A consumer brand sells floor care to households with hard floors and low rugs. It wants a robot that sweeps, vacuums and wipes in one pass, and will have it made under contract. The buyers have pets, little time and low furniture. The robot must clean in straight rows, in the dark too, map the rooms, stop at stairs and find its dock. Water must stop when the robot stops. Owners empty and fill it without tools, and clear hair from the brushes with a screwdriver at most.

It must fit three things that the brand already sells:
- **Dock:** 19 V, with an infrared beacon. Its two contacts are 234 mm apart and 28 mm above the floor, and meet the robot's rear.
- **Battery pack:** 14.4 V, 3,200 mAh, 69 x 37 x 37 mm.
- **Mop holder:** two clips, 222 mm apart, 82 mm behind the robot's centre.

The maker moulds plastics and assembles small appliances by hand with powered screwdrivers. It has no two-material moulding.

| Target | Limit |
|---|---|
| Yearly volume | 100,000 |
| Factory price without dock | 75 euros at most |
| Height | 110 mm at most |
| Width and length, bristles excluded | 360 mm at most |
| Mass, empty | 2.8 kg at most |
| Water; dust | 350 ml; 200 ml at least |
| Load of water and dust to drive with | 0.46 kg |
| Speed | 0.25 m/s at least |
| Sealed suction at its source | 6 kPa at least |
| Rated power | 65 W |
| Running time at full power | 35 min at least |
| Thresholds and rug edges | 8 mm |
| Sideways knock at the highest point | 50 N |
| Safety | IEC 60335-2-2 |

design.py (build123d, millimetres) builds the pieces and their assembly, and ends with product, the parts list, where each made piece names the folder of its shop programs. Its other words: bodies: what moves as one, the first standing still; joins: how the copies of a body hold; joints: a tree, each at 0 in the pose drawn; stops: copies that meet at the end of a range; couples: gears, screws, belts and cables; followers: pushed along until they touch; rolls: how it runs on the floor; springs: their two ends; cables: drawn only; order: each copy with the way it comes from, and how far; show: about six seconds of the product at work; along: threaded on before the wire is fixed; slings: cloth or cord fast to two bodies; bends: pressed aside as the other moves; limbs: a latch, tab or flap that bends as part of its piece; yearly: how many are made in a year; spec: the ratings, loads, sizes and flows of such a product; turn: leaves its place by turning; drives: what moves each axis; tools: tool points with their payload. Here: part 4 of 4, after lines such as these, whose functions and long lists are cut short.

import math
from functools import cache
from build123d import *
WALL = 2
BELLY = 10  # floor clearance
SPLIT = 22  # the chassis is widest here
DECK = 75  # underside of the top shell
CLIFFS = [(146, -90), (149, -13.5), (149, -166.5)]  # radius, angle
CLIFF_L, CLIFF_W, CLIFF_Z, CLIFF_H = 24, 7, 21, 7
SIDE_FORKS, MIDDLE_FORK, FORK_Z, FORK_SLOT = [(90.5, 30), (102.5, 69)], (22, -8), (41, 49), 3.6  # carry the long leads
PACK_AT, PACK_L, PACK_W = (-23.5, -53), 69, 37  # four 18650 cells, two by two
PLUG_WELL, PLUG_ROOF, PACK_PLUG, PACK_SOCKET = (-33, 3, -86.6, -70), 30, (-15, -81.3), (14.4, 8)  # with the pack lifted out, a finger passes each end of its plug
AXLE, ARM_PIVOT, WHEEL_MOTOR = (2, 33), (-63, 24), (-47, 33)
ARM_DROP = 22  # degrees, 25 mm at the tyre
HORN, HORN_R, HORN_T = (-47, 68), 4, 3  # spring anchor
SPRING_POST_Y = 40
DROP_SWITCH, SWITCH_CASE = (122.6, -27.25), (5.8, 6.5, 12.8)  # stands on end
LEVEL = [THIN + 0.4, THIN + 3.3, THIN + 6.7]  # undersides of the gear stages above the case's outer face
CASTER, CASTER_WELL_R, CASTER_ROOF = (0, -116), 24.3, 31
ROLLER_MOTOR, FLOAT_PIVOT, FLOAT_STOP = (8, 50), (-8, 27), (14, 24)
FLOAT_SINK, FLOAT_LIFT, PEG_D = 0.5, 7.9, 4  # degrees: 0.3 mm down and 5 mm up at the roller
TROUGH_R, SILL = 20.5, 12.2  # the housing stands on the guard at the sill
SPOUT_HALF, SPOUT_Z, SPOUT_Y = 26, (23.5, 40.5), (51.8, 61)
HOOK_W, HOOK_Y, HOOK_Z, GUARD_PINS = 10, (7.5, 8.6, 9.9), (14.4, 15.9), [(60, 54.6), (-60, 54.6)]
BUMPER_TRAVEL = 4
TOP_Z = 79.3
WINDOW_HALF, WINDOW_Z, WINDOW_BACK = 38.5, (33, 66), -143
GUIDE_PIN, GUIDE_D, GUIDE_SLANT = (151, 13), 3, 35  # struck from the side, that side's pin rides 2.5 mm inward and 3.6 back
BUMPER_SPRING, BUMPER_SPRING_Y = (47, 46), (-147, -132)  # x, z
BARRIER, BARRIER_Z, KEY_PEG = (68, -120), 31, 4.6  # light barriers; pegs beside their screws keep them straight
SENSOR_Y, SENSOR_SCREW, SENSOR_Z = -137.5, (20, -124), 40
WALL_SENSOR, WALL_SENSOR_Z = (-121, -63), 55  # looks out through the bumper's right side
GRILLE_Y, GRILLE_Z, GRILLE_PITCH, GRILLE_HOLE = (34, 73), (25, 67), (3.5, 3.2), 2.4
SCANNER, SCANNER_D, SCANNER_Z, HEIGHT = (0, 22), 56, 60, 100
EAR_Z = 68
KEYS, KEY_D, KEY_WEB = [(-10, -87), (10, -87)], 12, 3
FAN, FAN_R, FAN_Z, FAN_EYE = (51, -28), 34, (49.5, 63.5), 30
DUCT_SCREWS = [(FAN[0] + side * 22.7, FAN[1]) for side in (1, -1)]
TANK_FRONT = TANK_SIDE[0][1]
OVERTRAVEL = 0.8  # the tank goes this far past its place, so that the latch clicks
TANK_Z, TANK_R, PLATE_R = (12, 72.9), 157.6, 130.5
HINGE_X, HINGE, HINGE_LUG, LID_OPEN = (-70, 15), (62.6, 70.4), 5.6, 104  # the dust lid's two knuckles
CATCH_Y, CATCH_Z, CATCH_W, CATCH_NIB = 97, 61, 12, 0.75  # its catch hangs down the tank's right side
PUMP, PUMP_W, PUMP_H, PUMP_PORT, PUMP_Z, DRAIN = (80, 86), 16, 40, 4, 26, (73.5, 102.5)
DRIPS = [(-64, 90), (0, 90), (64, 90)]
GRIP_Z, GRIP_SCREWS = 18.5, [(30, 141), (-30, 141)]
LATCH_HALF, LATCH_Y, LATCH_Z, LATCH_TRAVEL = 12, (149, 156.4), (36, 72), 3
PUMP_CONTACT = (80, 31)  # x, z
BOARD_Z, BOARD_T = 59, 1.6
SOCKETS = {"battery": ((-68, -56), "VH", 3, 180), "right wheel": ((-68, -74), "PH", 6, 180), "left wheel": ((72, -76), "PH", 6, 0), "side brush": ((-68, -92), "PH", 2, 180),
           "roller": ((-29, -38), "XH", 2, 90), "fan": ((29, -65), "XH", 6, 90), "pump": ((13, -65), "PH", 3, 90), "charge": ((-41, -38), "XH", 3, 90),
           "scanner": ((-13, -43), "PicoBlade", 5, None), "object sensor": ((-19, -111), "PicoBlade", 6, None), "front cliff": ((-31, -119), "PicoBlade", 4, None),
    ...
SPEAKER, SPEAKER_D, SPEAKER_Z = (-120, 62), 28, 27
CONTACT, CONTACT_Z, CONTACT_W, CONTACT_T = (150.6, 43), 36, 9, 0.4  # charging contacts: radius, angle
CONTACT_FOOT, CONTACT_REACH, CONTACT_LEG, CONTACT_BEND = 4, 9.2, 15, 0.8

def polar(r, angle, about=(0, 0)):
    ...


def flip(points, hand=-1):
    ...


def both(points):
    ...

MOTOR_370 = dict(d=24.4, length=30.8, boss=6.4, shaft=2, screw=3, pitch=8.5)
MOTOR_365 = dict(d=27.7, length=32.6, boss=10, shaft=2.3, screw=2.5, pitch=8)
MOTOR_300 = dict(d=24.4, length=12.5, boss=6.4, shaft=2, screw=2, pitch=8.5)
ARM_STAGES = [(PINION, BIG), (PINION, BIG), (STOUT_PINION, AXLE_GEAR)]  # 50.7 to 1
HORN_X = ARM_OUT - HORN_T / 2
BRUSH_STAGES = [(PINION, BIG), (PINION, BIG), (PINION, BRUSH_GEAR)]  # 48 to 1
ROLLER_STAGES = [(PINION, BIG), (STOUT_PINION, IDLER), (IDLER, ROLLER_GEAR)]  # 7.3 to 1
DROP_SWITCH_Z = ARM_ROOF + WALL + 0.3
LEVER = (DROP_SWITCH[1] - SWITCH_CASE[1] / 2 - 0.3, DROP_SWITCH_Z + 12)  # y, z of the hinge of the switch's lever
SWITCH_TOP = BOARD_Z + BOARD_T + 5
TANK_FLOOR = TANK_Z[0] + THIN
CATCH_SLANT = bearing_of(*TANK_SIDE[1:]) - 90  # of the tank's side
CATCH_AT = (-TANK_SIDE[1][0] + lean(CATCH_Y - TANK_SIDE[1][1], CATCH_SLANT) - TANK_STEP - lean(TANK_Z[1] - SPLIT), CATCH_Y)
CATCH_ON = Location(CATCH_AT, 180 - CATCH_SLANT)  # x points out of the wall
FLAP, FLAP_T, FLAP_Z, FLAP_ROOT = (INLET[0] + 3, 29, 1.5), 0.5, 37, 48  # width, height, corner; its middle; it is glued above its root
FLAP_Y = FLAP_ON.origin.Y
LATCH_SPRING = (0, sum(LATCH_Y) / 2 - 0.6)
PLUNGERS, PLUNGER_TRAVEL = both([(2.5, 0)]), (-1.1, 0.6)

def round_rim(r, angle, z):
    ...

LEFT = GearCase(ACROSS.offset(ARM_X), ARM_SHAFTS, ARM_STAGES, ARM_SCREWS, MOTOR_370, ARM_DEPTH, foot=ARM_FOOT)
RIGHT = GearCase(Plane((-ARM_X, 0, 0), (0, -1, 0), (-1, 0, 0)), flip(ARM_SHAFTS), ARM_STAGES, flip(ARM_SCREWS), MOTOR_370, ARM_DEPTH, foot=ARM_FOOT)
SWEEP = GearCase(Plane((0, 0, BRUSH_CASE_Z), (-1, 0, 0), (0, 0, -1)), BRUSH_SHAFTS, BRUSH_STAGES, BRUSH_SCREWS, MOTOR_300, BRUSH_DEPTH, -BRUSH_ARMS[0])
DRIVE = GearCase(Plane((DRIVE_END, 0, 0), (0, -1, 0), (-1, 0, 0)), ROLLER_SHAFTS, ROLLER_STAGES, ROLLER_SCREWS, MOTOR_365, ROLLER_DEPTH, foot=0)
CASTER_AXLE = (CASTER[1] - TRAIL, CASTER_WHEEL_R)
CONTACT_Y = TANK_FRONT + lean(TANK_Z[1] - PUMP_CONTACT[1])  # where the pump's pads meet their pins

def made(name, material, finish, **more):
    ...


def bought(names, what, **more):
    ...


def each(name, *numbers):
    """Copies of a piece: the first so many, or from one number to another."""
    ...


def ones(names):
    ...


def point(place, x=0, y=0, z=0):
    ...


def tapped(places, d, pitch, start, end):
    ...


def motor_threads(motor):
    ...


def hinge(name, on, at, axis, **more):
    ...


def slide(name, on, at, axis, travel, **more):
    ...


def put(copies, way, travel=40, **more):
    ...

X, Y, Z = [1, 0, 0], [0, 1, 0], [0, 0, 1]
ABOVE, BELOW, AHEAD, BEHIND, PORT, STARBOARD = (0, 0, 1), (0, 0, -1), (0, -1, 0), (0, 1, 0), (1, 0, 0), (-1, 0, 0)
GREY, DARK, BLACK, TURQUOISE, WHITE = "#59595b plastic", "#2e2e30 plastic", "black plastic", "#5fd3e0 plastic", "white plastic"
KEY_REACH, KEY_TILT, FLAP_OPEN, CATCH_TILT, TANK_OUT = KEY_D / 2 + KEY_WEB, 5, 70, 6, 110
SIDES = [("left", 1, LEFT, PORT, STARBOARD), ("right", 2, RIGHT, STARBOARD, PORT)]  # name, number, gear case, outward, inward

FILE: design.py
# Each train from the motor on: its carrier, axis, case, stages, and for each shaft its joint and its gear
TRAINS = [(f"{side} arm", X, case, ARM_STAGES, [(f"{side} rotor", f"Motor pinion-{k}"), (f"{side} first gear", f"First gear-{k}"), (f"{side} second gear", f"Second gear-{k}"),
                                               (f"{side} wheel", f"Axle gear-{k}")]) for side, k, case, _, _ in SIDES]
TRAINS += [("frame", Z, SWEEP, BRUSH_STAGES, [("brush rotor", "Motor pinion-3"), ("brush first gear", "First gear-3"), ("brush second gear", "First gear-4"), ("side brush", "Brush gear-1")]),
           ("float", X, DRIVE, ROLLER_STAGES, [("roller rotor", "Roller pinion-1"), ("roller first gear", "Second gear-3"), ("idler", "Idler gear-1"), ("roller", "Roller gear-1")])]


def wheel_module(side, k, outward, inward):
    name = side.capitalize()
    return [{"group": f"{side} axle", "steps": [{"put": [f"Axle-{k}"]}, put(f"Axle gear-{k}", outward)]},
            {"group": f"{side} lid", "steps": [{"put": [f"{name} arm lid-1"]}, put(f"Outer bush-{k}", inward)]},
            {"group": f"{side} wheel", "steps": [{"put": [f"Wheel-{k}"]}, put(f"Tyre-{k}", inward)]},
            {"group": f"{side} module", "steps": [
                {"put": [f"{name} arm-1"]}, put(f"Inner bush-{k}", inward), put(f"Pivot pin-{k}", inward), put([f"Wheel motor-{k}", f"Wheel rotor-{k}"], inward),
                put(each("Motor screw", 2 * k - 1, 2 * k), outward), put(f"Motor pinion-{k}", outward), put(each("Long gear pin", 2 * k - 1, 2 * k), outward),
                put(f"First gear-{k}", outward), put(f"Second gear-{k}", outward), put(f"@{side} axle", outward), put(f"@{side} lid", outward),
                put(each("Arm screw", 3 * k - 2, 3 * k), outward), put(f"@{side} wheel", inward)]},
            put(f"@{side} module", BELOW, 80), put(f"{name} wheel cover-1", BELOW), put(each("Cover screw", 2 * k - 1, 2 * k), BELOW)]


def loom(socket, d, *way, finish="black rubber", pin=0):
    """A cable from its plug on the board along (body, point, direction) or plain points on the frame."""
    middle, _, _, angle = SOCKETS[socket]
    x, y = polar(pin * d / 2, 90 if angle in (0, 180) else 0, middle if angle is None else polar(-2, angle, middle))
    top = BOARD_Z + BOARD_T
    start = ["frame", [x, y, top + 4.2], Z] if angle is None else ["frame", [x, y, top + 2.5], [round(v) for v in (*polar(1, angle), 0)]]
    way = [step if isinstance(step[0], str) else ("frame", step, None) for step in way]
    points = [start[1], *(step[1] for step in way)]
    through = [[body, list(at), list(heading or (round(v, 2) for v in (Vector(points[k + 2]) - Vector(points[k])).normalized()))] for k, (body, at, heading) in enumerate(way)]
    return {"d": d, "finish": finish, "through": [start, *through]}


def twin(socket, d, apart, way, *ends):
    """A red and a black lead side by side, each to its own terminal."""
    return [loom(socket, d, *([round(v, 2) for v in Vector(at) + Vector(apart) * (pin * d / 2)] for at in way), *end, finish=f"{colour} rubber", pin=pin)
            for pin, colour, end in zip((1, -1), ("red", "black"), ends)]


def in_forks(hand, across, z, count=2):
    """Through the forks along one side, so far across their slots."""
    return [("frame", (hand * (x + across), y, z), Y) for x, y in SIDE_FORKS[:count]]


def in_middle_fork(across, z):
    return ("frame", (MIDDLE_FORK[0], MIDDLE_FORK[1] + across, z), X)


def charge_way(hand):
    foot = polar(CONTACT[0] - CONTACT_FOOT + 0.8, CONTACT[1])
    return [*in_forks(hand, -0.7, 44.2), (hand * 106, 90, 44), ("frame", (hand * foot[0], foot[1], CONTACT_Z + CONTACT_T), BELOW)]


def dock_way(hand):
    x, y, z = point(round_rim(*CONTACT, CONTACT_Z), 3.2, -2.8, 6.5)
    return [*in_forks(hand, 0.7, 44.2), (hand * 108, 90, 44), ("frame", (hand * x, y, z), (hand * 0.73, 0.68, 0))]


def pack_lead(colour, d, pole, z):
    """55 to 60 mm long, so that the pack comes out before its plug."""
    (x, y), face = PACK_PLUG, PACK_AT[1] - PACK_W / 2
    way = [([x + 3.96 * pole, y, PLUG_ROOF + WALL - 12.5], BELOW), ([x - 6 + 2 * pole, y - 1.7 * pole, 14.3], STARBOARD), ([x - 16, y - 1.7 * pole, 20], ABOVE),
           ([x - 10, face - 4.2, z], (1, 0.2, 0)), ([x + 6, face - 3.8, z], PORT), ([x + 14, face, z], (0.6, 0.8, 0))]
    return {"d": d, "finish": f"{colour} rubber", "through": [["frame", [round(v, 2) for v in at], list(heading)] for at, heading in way]}


def scanner_lead(colour, k):
    way = [((-17.5, -38, 71.5), (-0.6, 0.8, 0)), ((-24, -28, 60), None), ((-27, -25, 32), None), ((-42, -23, 19), STARBOARD), ((-57, -19, 33), None), ((-46, -14, 53), None),
           ((-27, -11, 60), None), ((-13, 2, 58.5), (0.2, 1, 0))]
    return loom("scanner", 0.8, *(("frame", (x + 0.6 * k, y + 0.6 * k, z), heading) for (x, y, z), heading in way), ("frame", (k - 12, SCANNER[1] - 10, SCANNER_Z + 1), Y),
                finish=f"{colour} rubber", pin=3 * k)


def cliff_way(hand):
    x, y, z = point(round_rim(*CLIFFS[1], CLIFF_Z), 0, -3.5, CLIFF_H + 0.8)
    return [*flip([(120, -76, 50), (137, -60, 36), (141.5, -49, 30.5)], hand), ("frame", (hand * x, y, z), (hand * 0.23, 0.97, 0))]


def drop_leads(socket, hand, first):
    way = [first, *flip([(100, -66, 66), (110, -45, 71.5), (114, -27, 72.5), (116.5, -15, 72.5)], hand)]
    x, y, z = hand * DROP_SWITCH[0], DROP_SWITCH[1] + SWITCH_CASE[1] / 2 + 3.5, DROP_SWITCH_Z + SWITCH_CASE[2] / 2
    return twin(socket, 1, Z, way, *([(x, y + back, z + high), ("frame", (x, y, z + rise), AHEAD)] for back, high, rise in ((13.5, 6, 0), (10, 9.5, 5.08))))


product = {
    "name": "Robot vacuum and mop",
    "yearly": 100000,
    "pieces": {
        **made("Chassis", "ABS", GREY), **made("Dish blank", "ABS", GREY), **made("Battery hatch", "ABS", GREY), **made("Battery pad", "foam", "black foam"),
        **made("Left wheel cover", "ABS", GREY), **made("Right wheel cover", "ABS", GREY), **made("Counterweight", "mild steel S235", "zinc steel"),
        **made("Left arm", "PA6-GF30", DARK), **made("Right arm", "PA6-GF30", DARK), **made("Left arm lid", "PA6-GF30", DARK), **made("Right arm lid", "PA6-GF30", DARK),
        **made("Motor pinion", "PA6", WHITE), **made("First gear", "acetal (POM)", WHITE), **made("Second gear", "PA6", WHITE), **made("Axle gear", "acetal (POM)", WHITE),
        **made("Axle", "cold-heading steel C10C", "blackened steel"), **made("Wheel", "ABS", DARK), **made("Tyre", "rubber NR", "#4a4a4a rubber"),
        **made("Arm spring", "spring steel", "steel"), **made("Bumper spring", "stainless steel 304", "stainless steel"), **made("Latch spring", "stainless steel 304", "stainless steel"),
        **made("Caster body", "PA6", BLACK), **made("Caster wheel", "acetal (POM)", BLACK), **made("Caster stem", "cold-heading steel C10C", "zinc steel"),
        **made("Caster socket", "acetal (POM)", BLACK),
        **made("Brush case", "ABS", DARK), **made("Brush case lid", "acetal (POM)", GREY), **made("Brush gear", "PA6", WHITE), **made("Brush hub", "PA6", TURQUOISE),
        **made("Roller housing", "ABS", DARK), **made("Roller case", "acetal (POM)", DARK), **made("Roller case lid", "acetal (POM)", DARK), **made("Float cap", "ABS", DARK),
        **made("Roller pinion", "acetal (POM)", WHITE), **made("Idler gear", "acetal (POM)", WHITE), **made("Roller gear", "PA6", WHITE),
        **made("Roller core", "ABS", BLACK), **made("Roller sleeve", "silicone", "black rubber"), **made("Drive plug", "ABS", DARK), **made("Idle plug", "ABS", DARK),
        **made("Bearing block", "acetal (POM)", DARK), **made("Roller guard", "ABS", TURQUOISE), **made("Skid", "ABS", GREY),
        **made("Scraper", "rubber EPDM", "black rubber"), **made("Duct boot", "rubber EPDM", "black rubber"), **made("Inlet gasket", "foam", "black foam"),
        **made("Air duct", "ABS", DARK), **made("Duct lid", "ABS", DARK), **made("Fan gasket", "foam", "black foam"), **made("Mouth gasket", "foam", "black foam"),
        **made("Main board", "FR4", "green"), **made("Charging contact", "brass C260", "nickel"),
        **made("Top shell", "ABS", GREY), **made("Lid", "ABS", BLACK), **made("Keypad", "silicone", "#59595b rubber"), **made("Scanner cap", "ABS", DARK),
        **made("Bumper", "ABS", DARK), **made("Bumper top", "ABS", DARK), **made("Bumper strip", "ABS", GREY), **made("Rub strip", "rubber EPDM", "#2e2e30 rubber"),
        **made("Bezel", "ABS", BLACK), **made("Window pane", "PC", BLACK),
        **made("Tank", "ABS", "clear"), **made("Tank lid", "ABS", "clear"), **made("Dust lid", "ABS", "clear"), **made("Tank grip", "ABS", "clear"),
        **made("Channel plate", "ABS", "#8e8e90 plastic"), **made("Tank fascia", "ABS", GREY), **made("Tank latch", "acetal (POM)", DARK),
        **made("Fill plug", "silicone", "#59595b rubber"), **made("Dust seal", "rubber EPDM", "#59595b rubber"), **made("Inlet flap", "rubber EPDM", "#59595b rubber"),

        **bought("Board screw, Barrier screw, Sensor screw, Wall sensor screw, Lid screw", "TAPPING 2.2x6.5"), **bought("Strip screw", "TAPPING 2.2x6.5", finish="blackened steel"),
        **bought("Arm screw, Brush case screw, Roller case screw, Housing screw, Scanner screw, Scanner cap screw, Brush screw, Contact screw", "TAPPING 2.2x8"),
        **bought("Hatch screw, Cover screw", "TAPPING 2.6x8", finish="blackened steel"), **bought("Fan screw", "TAPPING 2.6x8"),
        **bought("Grip screw", "TAPPING 2.6x8", finish="stainless steel"), **bought("Shell screw, Brush mount screw, Float cap screw, Weight screw", "TAPPING 2.6x10", finish="blackened steel"),
        # The machine screws come with a patch of thread locker.
        **bought("Motor screw", "ISO7045 M3x5"), **bought("Brush motor screw", "ISO7045 M2x4"), **bought("Roller motor screw, Duct screw", "ISO7045 M2.5x5"),
        **bought("Pivot pin", "knurled pin 3 x 40, straight knurl at one end", material="steel", finish="steel", grams=2.2),
        **bought("Caster pin", "knurled pin 3 x 28, straight knurl at one end", material="steel", finish="zinc steel", grams=1.5),
        **bought("Idle pin", "knurled pin 3 x 12, straight knurl at one end", material="steel", finish="steel", grams=0.65),
        **bought("Hinge pin", "knurled pin 2 x 12, straight knurl at one end", material="stainless steel", finish="stainless steel", grams=0.3),
        **bought("Long gear pin", "ISO2338 2x14"), **bought("Short gear pin", "ISO2338 2x12"), **bought("Caster clip", "DIN6799 3.2"),
        **bought("Fan washer, Weight washer", "large or penny washer ISO7093 M3, 9 x 0.8, zinc steel", material="steel", finish="zinc steel", grams=0.35),
        **bought("Fan grommet", "rubber grommet for an 8 mm hole, 8 x 5, 1.5 mm panel", material="rubber", finish="black rubber", grams=0.5, flexible=True),
        **bought("Hood seal", "self-adhesive foam tape 3 x 3", material="foam", finish="black foam", grams=0.2),
        **bought("Bearing inner ring, Bearing outer ring", "BEARING 683"),
        **bought("Inner bush", "sintered bronze bush 6 x 10 x 6", material="sintered bronze SINT-A50, oil-soaked", finish="bronze", grams=2),
        **bought("Outer bush", "sintered bronze bush 4 x 8 x 4", material="sintered bronze SINT-A50, oil-soaked", finish="bronze", grams=1),
        **bought("Wheel motor", "DC motor 370, 12 V 3 W, 4310 rpm at rated load, with knurled shaft and Hall encoder", material="steel", finish="zinc steel", grams=50, threads=motor_threads(MOTOR_370)),
        **bought("Wheel rotor", "DC motor 370, 12 V 3 W, 4310 rpm at rated load, with knurled shaft and Hall encoder", material="steel", finish="steel", grams=2.5),
        **bought("Brush motor", "DC motor 300, 14.4 V 1 W, with knurled shaft", material="steel", finish="zinc steel", grams=21, threads=motor_threads(MOTOR_300)),
        **bought("Brush rotor", "DC motor 300, 14.4 V 1 W, with knurled shaft", material="steel", finish="steel", grams=0.4),
        **bought("Roller motor", "DC motor 365, 14.4 V 8 W, with knurled shaft", material="steel", finish="zinc steel", grams=59, threads=motor_threads(MOTOR_365)),
        **bought("Roller rotor", "DC motor 365, 14.4 V 8 W, with knurled shaft", material="steel", finish="steel", grams=1.1),
        **bought("Fan", "brushless blower motor 66, 12 to 16.8 V 45 W, 7 kPa, with speed-holding driver", material="PBT", finish=BLACK, grams=90,
                 threads=tapped([(x - FAN[0], y - FAN[1]) for x, y in DUCT_SCREWS], 2.5, 0.45, FAN_Z[1], FAN_Z[1] - 3.6)),
        **bought("Fan impeller", "brushless blower motor 66, 12 to 16.8 V 45 W, 7 kPa, with speed-holding driver", material="PBT", finish=WHITE, grams=25),
        **bought("Scanner base", "laser distance scanner 360 degrees, 5 V 1.5 W, with belt motor", material="PC", finish=BLACK, grams=85),
        **bought("Scanner head", "laser distance scanner 360 degrees, 5 V 1.5 W, with belt motor", material="PC", finish=BLACK, grams=40),
        **bought("Drop switch", "hinge lever microswitch, case 12.8 long, 1 A", material="pbt", finish=BLACK, grams=0.5),
        **bought("Drop lever", "hinge lever microswitch, case 12.8 long, 1 A", material="stainless steel", finish="stainless steel", grams=0.08),
        **bought("Battery", "lithium-ion pack 4S1P 18650, 14.4 V 3200 mAh, with protection board and thermistor", material="PVC", finish="blue plastic", grams=200),
        **bought("Battery socket", "keyed snap-in panel socket, 3 poles at 3.96 mm, 10 A a pole", material="PA6", finish=WHITE, grams=1),
        **bought("Battery plug", "keyed plug, 3 poles at 3.96 mm, 10 A a pole", material="PA6", finish=WHITE, grams=0.7),
        **bought("Cliff sensor", "infrared reflex sensor module, 3.3 V", material="PC", finish="#3c3c3e plastic", grams=2),
        **bought("Light barrier", "slotted light barrier, 3.3 V", material="PC", finish=BLACK, grams=1),
        **bought("Wall sensor", "infrared distance sensor module, 10 to 60 mm, 3.3 V", material="PC", finish=BLACK, grams=1.5),
        **bought("Dock receiver", "infrared receiver module, 38 kHz, 3.3 V", material="PC", finish=BLACK, grams=0.6),
        **bought("Object sensor", "obstacle sensor module, camera and two line lasers, 5 V 0.8 W", material="PC", finish=BLACK, grams=16),
        **bought("Loudspeaker", "mylar loudspeaker 28 mm, 8 ohm, 1 W", material="steel", finish=BLACK, grams=5.5),
        **bought("Pump", "diaphragm water pump 030, 5 V 0.8 W", material="POM", finish=WHITE, grams=15),
        **bought("Hose", "silicone tube 3 x 5", material="silicone", finish="white rubber", grams=0.2),
        **bought("Pump pins", "spring pin connector, 2 poles, 1 A", material="PA6", finish=BLACK, grams=0.5),
        **bought("Pump plungers", "spring pin connector, 2 poles, 1 A", material="brass", finish="gold", grams=0.1),
        **bought("Strainer", "strainer 6 mm, 0.2 mm stainless mesh in an EPDM rim", material="rubber EPDM", finish="black rubber", grams=0.05),
        **bought("Pump pads", "contact pad connector, 2 poles, 1 A", material="PA6", finish=BLACK, grams=0.5),
        **bought("Filter", "pleated filter element E11 with mesh, in a soft frame", material="foam", finish="white", grams=14),
        **bought("Bristle tuft", "tuft of nylon bristles, 0.2 mm, fused at its root", material="PA6", finish=BLACK, grams=0.3, flexible=True),
    },
    "bodies": {
        "frame": ["Chassis-1"],
        **{f"{side} arm": [f"{side.capitalize()} arm-1", f"{side.capitalize()} arm lid-1", *(f"{name}-{k}" for name in ("Pivot pin", "Wheel motor", "Inner bush", "Outer bush")),
                           *each("Arm screw", 3 * k - 2, 3 * k), *each("Motor screw", 2 * k - 1, 2 * k), *each("Long gear pin", 2 * k - 1, 2 * k)] for side, k, *_ in SIDES},
        **{joint: [gear] for *_, shafts in TRAINS for joint, gear in shafts[1:3]},
        **{f"{side} rotor": [f"Wheel rotor-{k}", f"Motor pinion-{k}"] for side, k, *_ in SIDES},
        **{f"{side} wheel": [f"{name}-{k}" for name in ("Axle", "Axle gear", "Wheel", "Tyre")] for side, k, *_ in SIDES},
        **{f"{side} lever": [f"Drop lever-{k}"] for side, k, *_ in SIDES},
        "caster": ones("Caster body, Caster stem, Caster clip, Caster pin"),
        "caster wheel": ["Caster wheel-1"],
        "brush rotor": ["Brush rotor-1", "Motor pinion-3"],
        "side brush": [*ones("Brush gear, Brush hub, Brush screw"), *each("Bristle tuft", 3)],
        "float": [*ones("Roller housing, Roller case, Roller case lid, Roller motor, Bearing block, Bearing outer ring, Roller guard, Scraper"), *each("Skid", 2),
                  *each("Roller case screw", 3), *each("Housing screw", 2), *each("Roller motor screw", 2), *each("Short gear pin", 2)],
        "roller rotor": ones("Roller rotor, Roller pinion"),
        "roller": ones("Roller gear, Drive plug, Roller core, Roller sleeve, Idle plug, Idle pin, Bearing inner ring"),
        "fan": ["Fan impeller-1"],
        "scanner": ["Scanner head-1"],
        "bumper": [*ones("Bumper, Bumper top, Rub strip, Bezel, Window pane, Bumper strip"), *each("Strip screw", 8)],
        "tank": [*ones("Tank, Channel plate, Tank lid, Tank fascia, Fill plug, Inlet flap, Filter, Strainer, Pump, Pump pads, Tank grip, Latch spring"), *each("Hose", 2), *each("Grip screw", 2)],
        "dust lid": [*ones("Dust lid, Dust seal"), *each("Hinge pin", 2)],
        "plungers": ["Pump plungers-1"],
        "latch": ["Tank latch-1"],
    },
    "joins": [
        *([a, b, "press"] for side, k, *_ in SIDES for a, b in [
            (f"Pivot pin-{k}", f"{side.capitalize()} arm-1"), (f"Inner bush-{k}", f"{side.capitalize()} arm-1"), (f"Outer bush-{k}", f"{side.capitalize()} arm lid-1"),
            *((pin, f"{side.capitalize()} {half}-1") for pin in each("Long gear pin", 2 * k - 1, 2 * k) for half in ("arm", "arm lid")), (f"Motor pinion-{k}", f"Wheel rotor-{k}"),
            (f"Axle gear-{k}", f"Axle-{k}"), (f"Wheel-{k}", f"Axle-{k}"), (f"Tyre-{k}", f"Wheel-{k}")]),
        *([pin, f"{drive} {half}-1", "press"] for pin, drive in zip(each("Long gear pin", 5, 6) + each("Short gear pin", 2), ("Brush", "Brush", "Roller", "Roller")) for half in ("case", "case lid")),
        ["Motor pinion-3", "Brush rotor-1", "press"],
        *([*ones(pair), "press"] for pair in (
            "Caster stem, Caster body", "Caster pin, Caster body", "Roller pinion, Roller rotor",
            "Roller sleeve, Roller core", "Idle pin, Idle plug", "Bearing inner ring, Idle pin", "Bearing outer ring, Bearing block", "Fill plug, Tank lid", "Strainer, Tank",
            "Battery plug, Battery socket")),
        *([hose, other, "press"] for hose in each("Hose", 2) for other in ones("Pump, Tank")),
        *([pin, "Dust lid-1", "press"] for pin in each("Hinge pin", 2)),
        *([sensor, "Chassis-1", "glue"] for sensor in each("Cliff sensor", 3)),
        *([*ones(pair), "weld"] for pair in ("Dish blank, Chassis", "Duct lid, Air duct", "Bumper top, Bumper", "Bezel, Bumper", "Channel plate, Tank", "Tank lid, Tank", "Tank fascia, Tank")),
        *([skid, "Roller guard-1", "weld"] for skid in each("Skid", 2)),
        *([*ones(pair), "glue"] for pair in ("Battery pad, Battery hatch", "Scraper, Roller guard", "Duct boot, Chassis", "Mouth gasket, Air duct", "Loudspeaker, Chassis",
                                            "Fan gasket, Air duct", "Pump pins, Chassis", "Rub strip, Bumper", "Window pane, Bezel", "Inlet flap, Tank",
                                            "Drive plug, Roller core", "Idle plug, Roller core", "Pump pads, Tank", "Inlet gasket, Chassis", "Dust seal, Dust lid", "Hood seal, Air duct")),
        *([tuft, "Brush hub-1", "weld"] for tuft in each("Bristle tuft", 3)),
        ["Roller guard-1", "Roller housing-1", "snap"], ["Caster clip-1", "Caster stem-1", "snap"], ["Caster socket-1", "Chassis-1", "snap"], ["Battery socket-1", "Chassis-1", "snap"],
        *([grommet, "Fan-1", "snap"] for grommet in each("Fan grommet", 2)),
    ],
    "joints": [
        *(hinge(f"{side} arm", "frame", point(case.at, *flip([ARM_PIVOT], outward[0])[0]), X, range=[-ARM_DROP, 0], lifted=True) for side, _, case, outward, _ in SIDES),
        *(hinge(f"{side} lever", "frame", (outward[0] * DROP_SWITCH[0], *LEVER), X, range=[0, 10.5]) for side, _, _, outward, _ in SIDES),
        hinge("float", "frame", (0, *FLOAT_PIVOT), X, range=[-FLOAT_SINK, FLOAT_LIFT], holds_by="load", lifted=True),
        *(hinge(joint, carrier, point(case.on(k, LEVEL[0])), axis) for carrier, axis, case, _, shafts in TRAINS for k, (joint, _) in enumerate(shafts)),
        hinge("caster", "frame", (*CASTER, CASTER_ROOF), Z),
        hinge("caster wheel", "caster", (0, *CASTER_AXLE), X),
        hinge("fan", "frame", (*FAN, FAN_Z[0]), Z),
        hinge("scanner", "frame", (*SCANNER, EAR_Z), Z),
        slide("bumper", "frame", (0, GUIDE_PIN[1], SPLIT), Y, [0, BUMPER_TRAVEL]),  # struck aslant or from the side it also shifts and yaws, and only that side's flag goes in
        slide("tank", "frame", (0, TANK_FRONT, SPLIT), Y, [-OVERTRAVEL, TANK_OUT], comes_out=True, after={"latch": -LATCH_TRAVEL}),
        hinge("dust lid", "tank", (0, *HINGE), X, range=[0, LID_OPEN], holds_by="hand", after={"latch": -LATCH_TRAVEL, "tank": TANK_OUT, "lid catch": CATCH_TILT}),
        slide("plungers", "frame", (PUMP_CONTACT[0], CONTACT_Y, PUMP_CONTACT[1]), Y, list(PLUNGER_TRAVEL)),
        slide("latch", "tank", (*LATCH_SPRING, LATCH_Z[0]), Z, [-LATCH_TRAVEL, 0]),
    ],
    "stops": [
        *({"joint": f"{side} arm", "at": 0, "between": [f"{side.capitalize()} arm lid-1", "Chassis-1"]} for side, *_ in SIDES),
        *({"joint": f"{side} arm", "at": -ARM_DROP, "between": [f"{side.capitalize()} arm lid-1", "Chassis-1"]} for side, *_ in SIDES),
        {"joint": "float", "at": -FLOAT_SINK, "between": ones("Roller housing, Chassis")}, {"joint": "float", "at": FLOAT_LIFT, "between": ones("Roller housing, Float cap")},
        {"joint": "bumper", "at": 0, "between": ones("Bumper strip, Chassis")}, {"joint": "bumper", "at": BUMPER_TRAVEL, "between": ones("Bezel, Chassis")},
        {"joint": "latch", "at": -LATCH_TRAVEL, "between": ones("Tank latch, Tank fascia")}, {"joint": "latch", "at": 0, "between": ones("Tank latch, Tank fascia")},
        {"joint": "tank", "at": -OVERTRAVEL, "between": ones("Tank fascia, Chassis")}, *({"joint": "dust lid", "at": at, "between": ones("Dust lid, Tank")} for at in (0, LID_OPEN)),
    ],
    "couples": [{"follows": shafts[k][0], "drive": shafts[k + 1][0], "ratio": -stages[k][1][1] / stages[k][0][1], "between": [shafts[k][1], shafts[k + 1][1]]}
                for *_, stages, shafts in TRAINS for k in (2, 1, 0)],
    "followers": [*({"joint": f"{side} lever", "between": [f"Drop lever-{k}", f"{side.capitalize()} arm lid-1"], "toward": -1} for side, k, *_ in SIDES),
                  {"joint": "plungers", "between": ones("Pump plungers, Pump pads"), "toward": 1}],
    "limbs": [
        *({"name": name, "of": "Keypad-1", "box": [[x - KEY_REACH, y - KEY_REACH, SWITCH_TOP], [x + KEY_REACH, y + KEY_REACH, TOP_Z + 1]], "at": [x, y + KEY_REACH, DECK + WALL - 0.3],
           "axis": X, "range": [0, KEY_TILT]} for name, (x, y) in zip(("home key", "start key"), KEYS)),
        {"name": "inlet flap", "of": "Inlet flap-1", "box": [[-FLAP[0], FLAP_Y - 2, FLAP_Z - FLAP[1]], [FLAP[0], FLAP_Y + 2, FLAP_ROOT]], "at": [0, FLAP_Y, FLAP_ROOT], "axis": X, "range": [0, FLAP_OPEN]},
        {"name": "lid catch", "of": "Dust lid-1", "box": [[CATCH_AT[0] - 9, CATCH_Y - CATCH_W, CATCH_Z - 8], [CATCH_AT[0] + 1.5, CATCH_Y + CATCH_W, TANK_Z[1] - 0.2]],
         "at": point(CATCH_ON, CATCH_NIB + 0.9, 0, TANK_Z[1]), "axis": [round(v, 4) for v in (*polar(1, 90 - CATCH_SLANT), 0)], "range": [0, CATCH_TILT]},
    ],
    "slings": [["Duct boot-1", "frame", "float"]],  # a rolling rubber sleeve, which is never taut
    "bends": [*(["Mouth gasket-1", other] for other in ones("Tank, Tank lid, Dust lid")), ones("Inlet gasket, Tank"), ones("Dust seal, Tank")],
    "springs": [
        *({"copy": f"Arm spring-{k}", "from": ["frame", [outward[0] * HORN_X, SPRING_POST_Y, HORN[1]]], "to": [f"{side} arm", [outward[0] * HORN_X, HORN[0] + HORN_R, HORN[1]]]}
          for side, k, _, outward, _ in SIDES),
        *({"copy": copy, "from": ["frame", [x, BUMPER_SPRING_Y[1], z]], "to": ["bumper", [x, BUMPER_SPRING_Y[0], z]]} for copy, (x, z) in zip(each("Bumper spring", 2), both([BUMPER_SPRING]))),
        {"copy": "Latch spring-1", "from": ["tank", [*LATCH_SPRING, GRIP_Z]], "to": ["latch", [*LATCH_SPRING, LATCH_Z[0]]]},
    ],
    "rolls": {"along": list(AHEAD), "wheels": [["left wheel", "Tyre-1"], ["right wheel", "Tyre-2"], ["caster wheel", "Caster wheel-1"]]},
    "drives": [
        *({"joint": f"{side} wheel", "by": [f"Wheel motor-{k}", f"Wheel rotor-{k}"], "rated": 0.2, "peak": 0.55, "speed": 510} for side, k, *_ in SIDES),  # peak: at the bridge's limit
        {"joint": "roller", "by": ones("Roller motor, Roller rotor"), "rated": 0.048, "peak": 0.25, "speed": 6900},
        {"joint": "side brush", "by": ones("Brush motor, Brush rotor"), "rated": 0.03, "peak": 0.12, "speed": 960},
        {"joint": "fan", "by": ones("Fan, Fan impeller"), "rated": 0.012, "peak": 0.02, "speed": 150000},
        {"joint": "scanner", "by": ones("Scanner base, Scanner head"), "rated": 0.003, "peak": 0.01, "speed": 1980},
    ],
    "tools": [{"on": "Tank-1", "at": [0, 115, 40], "payload_kg": 0.46}],
    # Rails: PACK, 12 to 16.8 V, from the pack through its protection board, 10 A plugs and an 8 A slow fuse. A BQ24610 charges it from the dock's 19 V at 0.8 A to 16.8 V, minds the pack's
    # thermistor, and needs no controller. VBAT, 5.7 A at 12 V (8.8 for seconds at the peak), from PACK through a power switch that the start key closes and the controller holds; off, nothing else loads the pack.
    # +5V, 2 A, from VBAT or from the dock by a step-down converter; +3V3, 0.5 A, from +5V by a linear regulator.
    # Wheels: a DRV8870 bridge each on VBAT (0.4 A, limited to 0.84 A), Hall encoders on +3V3 in the same loom. Roller (0.6 A, stalled 2.5 A) and side brush (0.1 A, stalled 0.4 A):
    # a MOSFET, a freewheel diode, a shunt and a resettable fuse each on VBAT. Fan: its own driver on VBAT (3.8 A at 12 V) with speed input and tacho. Pump: a MOSFET on +5V (0.2 A) through spring pins.
    # Scanner and object sensor: +5V and a serial line each. Cliff and wall sensors, dock receivers, light barriers and drop switches: +3V3 and a controller input each.
    # Loudspeaker: class D amplifier on +5V. There are no brakes. Either key, a dropped wheel or a cliff makes the controller cut all drives.
    "cables": [
        loom("battery", 3, ("frame", (-77.5, -55, 53.6), BELOW), ("frame", (-73, -64, 43.5), (0.4, -0.9, 0)), (-66, -77.5, 46.5), (-50, -82, 51), ("frame", (-25, -81, 52), X), ("frame", (*PACK_PLUG, PLUG_ROOF + WALL + 3), BELOW)),
        pack_lead("red", 1.6, -1, 27), pack_lead("white", 1, 0, 25.4), pack_lead("black", 1.6, 1, 23.8),

        loom("left wheel", 2.6, ("frame", (81, -77, 54), (0, -0.1, -1)), (78, -75, 44), (73, -66, 39.5), ("frame", (72.3, -54, 40), (0.1, 1, 0)), ("left arm", point(LEFT.motor, 0, 8.6, -MOTOR_370["length"] - 4.4), X)),
        loom("right wheel", 2.6, ("frame", (-77, -73.5, 54), BELOW), (-76.5, -71.5, 44), (-73.5, -63.5, 39), ("frame", (-72.3, -54, 39.5), (-0.05, 1, 0)), ("right arm", point(RIGHT.motor, 0, 8.6, -MOTOR_370["length"] - 4.4), STARBOARD)),
        *twin("side brush", 1.2, Y, [(-81, -93, 63)], *([("frame", point(SWEEP.motor, x, 0, -15.5), BELOW)] for x in (8, -8))),
        *twin("roller", 1.4, X, [(-26, -24, 60.5), (-22.5, -11, 55)], [(-22, 6, 51), ("float", point(DRIVE.motor, -9.1, 0, -35.6), STARBOARD)],
              [("float", point(DRIVE.motor, 9.1, 0, -35.6), STARBOARD)]),
        loom("fan", 2.6, ("frame", (26, -56, 54), (0, 0.1, -1)), (26.5, -52, 42), (29.5, -43, 33.5), ("frame", (FAN[0] - 13.5, -38, FAN_Z[0] - 17.8), X)),
        *(loom("pump", 1.1, (16 - k, -57.5, 59), (18.5 - k, -52.5, 48), (17.5 - k, -38, 40), (12 - k, -18, 41), in_middle_fork(k, 42), (66, -8 + k, 42), (84 - k, 4, 42), *in_forks(1, -k, 42, 1),
               (83 - 3 * k, 47, 36), ("frame", (PUMP_CONTACT[0] + x, CONTACT_Y - 6.4, PUMP_CONTACT[1]), Y), finish=f"{colour} rubber", pin=pin)
          for colour, pin, k, x in (("red", -1, -0.6, 2.5), ("black", 1, 0.6, -2.5))),
        *({"d": 1.1, "finish": f"{colour} rubber", "through": [["tank", [x, CONTACT_Y + 4, PUMP_CONTACT[1]], Y], ["tank", [x, 75.5, 38], Z], ["tank", [x, 74.5, 64], Z],
                                                               ["tank", [x, 80, 71], Y], ["tank", [x, PUMP[1], PUMP_Z + PUMP_H], list(BELOW)]]}
          for colour, x in (("red", PUMP[0] + 2.5), ("black", PUMP[0] - 2.5))),
        loom("charge", 1.3, (-38, -28, 56), (-22, -21, 44), (2, -9, 44), in_middle_fork(0.7, 44.2), (66, -7.3, 44.2), (83.3, 4, 44.2), *charge_way(1), finish="red rubber", pin=1),
        loom("charge", 1.3, (-47, -29, 60), (-62, -27, 56), (-81, -25, 51), (-88.5, -8, 45), *charge_way(-1), pin=-1),
        loom("left dock", 1.2, (7, -64, 70.5), (16, -58, 63), (20.5, -53, 48), (19.5, -38, 42), (14, -18, 43), in_middle_fork(-0.7, 44.2), (66, -8.7, 44.2), (84.7, 4, 44.2), *dock_way(1)),
        loom("right dock", 1.2, (-55, -37, 70.5), (-66, -28.5, 62), (-82, -26, 53), (-90, -8, 45.5), *dock_way(-1)),
        loom("wall", 1.2, (-60, -77, 70.5), (-90, -72, 66), (-112, -68.5, 61), ("frame", (WALL_SENSOR[0] - 4, WALL_SENSOR[1] - 5, WALL_SENSOR_Z + 4.5), STARBOARD)),
        *(loom("loudspeaker", 1, (-62 + k, -38, 70), (-70, -29 + k, 65), (-84 + k, -20, 56), (-89 + k, -4, 49), *in_forks(-1, -k, 46.5, 1), (-93.5 + k, 46, 45), (-103 + k, 54, 38),
               ("frame", (*polar(SPEAKER_D / 2 - 1, angle, SPEAKER), SPEAKER_Z + 1.1), BELOW), finish=f"{colour} rubber", pin=pin) for colour, pin, k, angle in (("red", 1, 0.5, -15), ("black", -1, -0.5, -35))),
        # The scanner's five cores hang in a loop of 200 mm: they are plugged with the top shell standing beside the robot.
        *(scanner_lead(colour, k) for k, colour in enumerate(("red", "black", "white", "yellow", "blue"), -2)),
        loom("object sensor", 1.5, (-2, -119, 70.5), (-2, -126, 70), ("frame", (-2, SENSOR_Y + 5.5, WINDOW_Z[1] - 2), BELOW)),
        loom("front cliff", 1.2, (-33, -124, 70), (-37, -130, 63), (-37, -131.5, 44), (-31, -139, 32), (-16, -144, 30.5), ("frame", point(round_rim(*CLIFFS[0], CLIFF_Z), 0, -3.5, CLIFF_H + 0.8), X)),
        loom("left cliff", 1.2, (70, -96.5, 70.5), (90, -91, 62), *cliff_way(1)),
        loom("right cliff", 1.2, (-60, -82.5, 70.5), (-90, -79, 62), *cliff_way(-1)),
        *(loom(f"{side} barrier", 1.2, *flip([(54, -114, 70.5), (63, -123, 62)], hand), ("frame", (hand * BARRIER[0], BARRIER[1] - 5, BARRIER_Z + 6), BELOW))
          for side, hand in (("left", 1), ("right", -1))),
        *drop_leads("left drop", 1, (70, -88, 70.5)),
        *drop_leads("right drop", -1, (-60, -71.5, 70.5)),
    ],
    "order": [
        {"put": ["Chassis-1"]}, put("Dish blank-1", ABOVE, 70), put(each("Cliff sensor", 3), ABOVE, 70), put("Loudspeaker-1", ABOVE, 70), put(ones("Pump pins, Pump plungers"), BELOW),
        put("Battery socket-1", BELOW), put(each("Counterweight", 2), ABOVE, 70), put(each("Weight washer", 2), ABOVE), put(each("Weight screw", 2), ABOVE),
        put(each("Charging contact", 2), ABOVE, 70), put(each("Dock receiver", 2), ABOVE, 70), put(each("Contact screw", 2), ABOVE, 70),
        put(each("Light barrier", 2), ABOVE, 70), put(each("Barrier screw", 2), ABOVE, 70), put("Wall sensor-1", ABOVE), put("Wall sensor screw-1", ABOVE),
        {"group": "caster", "steps": [{"put": ["Caster body-1"]}, put("Caster stem-1", ABOVE), put("Caster wheel-1", BELOW), put("Caster pin-1", PORT),
                                      put("Caster socket-1", ABOVE), put("Caster clip-1", BEHIND, 20)]},
        put("@caster", BELOW, 50),
        *(step for side, k, _, outward, inward in SIDES for step in wheel_module(side, k, outward, inward)),
        put(each("Arm spring", 2), ABOVE), *(put([f"Drop switch-{k}", f"Drop lever-{k}"], ABOVE) for k in (1, 2)),
        {"group": "brush drive", "steps": [
            {"put": ["Brush case-1"]}, put(ones("Brush motor, Brush rotor"), ABOVE), put(each("Brush motor screw", 2), BELOW), put("Motor pinion-3", BELOW),
            put(each("Long gear pin", 5, 6), BELOW), put("First gear-3", BELOW), put("First gear-4", BELOW), put("Brush gear-1", BELOW), put("Brush case lid-1", BELOW),
            put(each("Brush case screw", 3), BELOW)]},
        put("@brush drive", ABOVE, 70), put(each("Brush mount screw", 2), ABOVE, 70),
        {"group": "float", "steps": [
            {"put": ["Roller case-1"]}, put(ones("Roller motor, Roller rotor"), PORT), put(each("Roller motor screw", 2), STARBOARD), put("Roller pinion-1", STARBOARD),
            put(each("Short gear pin", 2), STARBOARD), put("Second gear-3", STARBOARD), put("Idler gear-1", STARBOARD), put("Roller gear-1", STARBOARD),
            put("Roller case lid-1", STARBOARD), put(each("Roller case screw", 3), STARBOARD), put("Roller housing-1", PORT, 60), put(each("Housing screw", 2), STARBOARD)]},
        put("@float", ABOVE, 80), put(each("Float cap", 2), ABOVE, 70), put(each("Float cap screw", 2), ABOVE, 70), put("Duct boot-1", BEHIND, 110), put("Inlet gasket-1", BEHIND, 100),
        {"group": "blower", "steps": [
            {"put": ones("Fan, Fan impeller")}, put(each("Fan grommet", 2), ABOVE), put("Fan gasket-1", ABOVE), put("Air duct-1", ABOVE, 60), put(each("Duct screw", 2), ABOVE),
            put("Duct lid-1", ABOVE), put("Hood seal-1", PORT)]},
        put("@blower", ABOVE, 60), put(each("Fan washer", 2), ABOVE), put(each("Fan screw", 2), ABOVE), put("Mouth gasket-1", BEHIND, 100),
        put("Object sensor-1", ABOVE, 60), put(each("Sensor screw", 2), ABOVE), put("Main board-1", ABOVE), put(each("Board screw", 4), ABOVE),
        {"group": "dust lid", "steps": [{"put": ["Dust lid-1"]}, put("Dust seal-1", BELOW)]},
        {"group": "tank", "steps": [
            {"put": ["Tank-1"]}, put("Channel plate-1", BELOW), put("Strainer-1", ABOVE, 70), put(each("Hose", 2), ABOVE, 70), put("Pump-1", ABOVE, 70), put("Pump pads-1", AHEAD), put("Tank lid-1", ABOVE),
            put("Tank grip-1", BELOW), put(each("Grip screw", 2), BELOW), put("Latch spring-1", ABOVE, 70), put("Tank latch-1", BEHIND), put("Tank fascia-1", BEHIND),
            put("Fill plug-1", ABOVE), {"put": ["Inlet flap-1"], "path": [[0, 5, 0], [0, 0, 60]]}, put("Filter-1", ABOVE, 70), put("@dust lid", ABOVE),
            put("Hinge pin-1", STARBOARD), put("Hinge pin-2", PORT)]},
        put("@tank", BEHIND, TANK_OUT),
        {"group": "top", "steps": [
            {"put": ["Top shell-1"]}, put("Keypad-1", ABOVE), put("Lid-1", ABOVE), put(each("Lid screw", 4), BELOW), put("Scanner cap-1", ABOVE), put(each("Scanner cap screw", 3), BELOW),
            put(ones("Scanner base, Scanner head"), BELOW, 80), put(each("Scanner screw", 4), BELOW)]},
        put("@top", ABOVE, 80), put(each("Shell screw", 6), BELOW, 80),
        {"group": "bumper", "steps": [{"put": ["Bumper-1"]}, put("Bezel-1", BEHIND), put("Window pane-1", BEHIND), put("Bumper top-1", ABOVE), put("Rub strip-1", AHEAD, 180),
                                      put(each("Bumper spring", 2), BEHIND)]},
        put("@bumper", AHEAD, 200), put("Bumper strip-1", BELOW), put(each("Strip screw", 8), BELOW),
        put("Battery plug-1", BELOW), put("Battery-1", BELOW, 60),
        {"group": "hatch", "steps": [{"put": ["Battery hatch-1"]}, put("Battery pad-1", ABOVE)]}, put("@hatch", BELOW), put(each("Hatch screw", 4), BELOW),
        {"group": "roller", "steps": [
            {"put": ["Roller core-1"]}, put("Roller sleeve-1", PORT, 150), put("Drive plug-1", STARBOARD), put("Idle plug-1", PORT), put("Idle pin-1", PORT),
            put(ones("Bearing inner ring, Bearing outer ring"), PORT), put("Bearing block-1", PORT)]},
        {"put": ["@roller"], "path": [[5, 0, 0], [0, 0, -60]]},
        {"group": "guard", "steps": [{"put": ["Roller guard-1"]}, put(each("Skid", 2), BELOW), put("Scraper-1", ABOVE)]},
        {"put": ["@guard"], "turn": {"at": [0, HOOK_Y[0], SILL + 1], "axis": X, "angle": -8}, "path": [[0, 1.2, 0], [0, 0, -40]]},
        {"group": "brush", "steps": [{"put": ["Brush hub-1"]}, put(each("Bristle tuft", 3), ABOVE)]}, put("@brush", BELOW), put("Brush screw-1", BELOW),
    ],
    "show": [
        {"move": {"start key": KEY_TILT}, "seconds": 0.3},
        {"move": {"start key": 0, "scanner": 360, "fan": 720, "inlet flap": FLAP_OPEN, "caster": 180}, "seconds": 0.9},
        {"move": {"roll": 300, "scanner": 1440, "fan": 3600, "roller": 1440, "side brush": 720}, "seconds": 3, "steady": True},
        {"move": {"bumper": BUMPER_TRAVEL, "float": FLOAT_LIFT, "scanner": 1620}, "seconds": 0.5},
        {"move": {"roll": 150, "bumper": 0, "float": 0, "caster": 360, "scanner": 2160, "fan": 5040, "roller": 2160, "side brush": 1080}, "seconds": 1.5},
    ],
    "spec": {"size": [None, None, HEIGHT], "grams": 2370, "volts": 14.4, "watts": 65,
             "flows": [{"of": "air", "in": [0, SPOUT_Y[1] - 3, sum(SPOUT_Z) / 2], "out": [143, sum(GRILLE_Y) / 2, sum(GRILLE_Z) / 2], "open": {"inlet flap": FLAP_OPEN}, "bore": 10},
                       {"of": "water", "bar": 0.2, "in": [*DRAIN, TANK_FLOOR + 3], "out": [*DRIPS[1], BELLY + 0.5], "bore": 0.8}]},
}
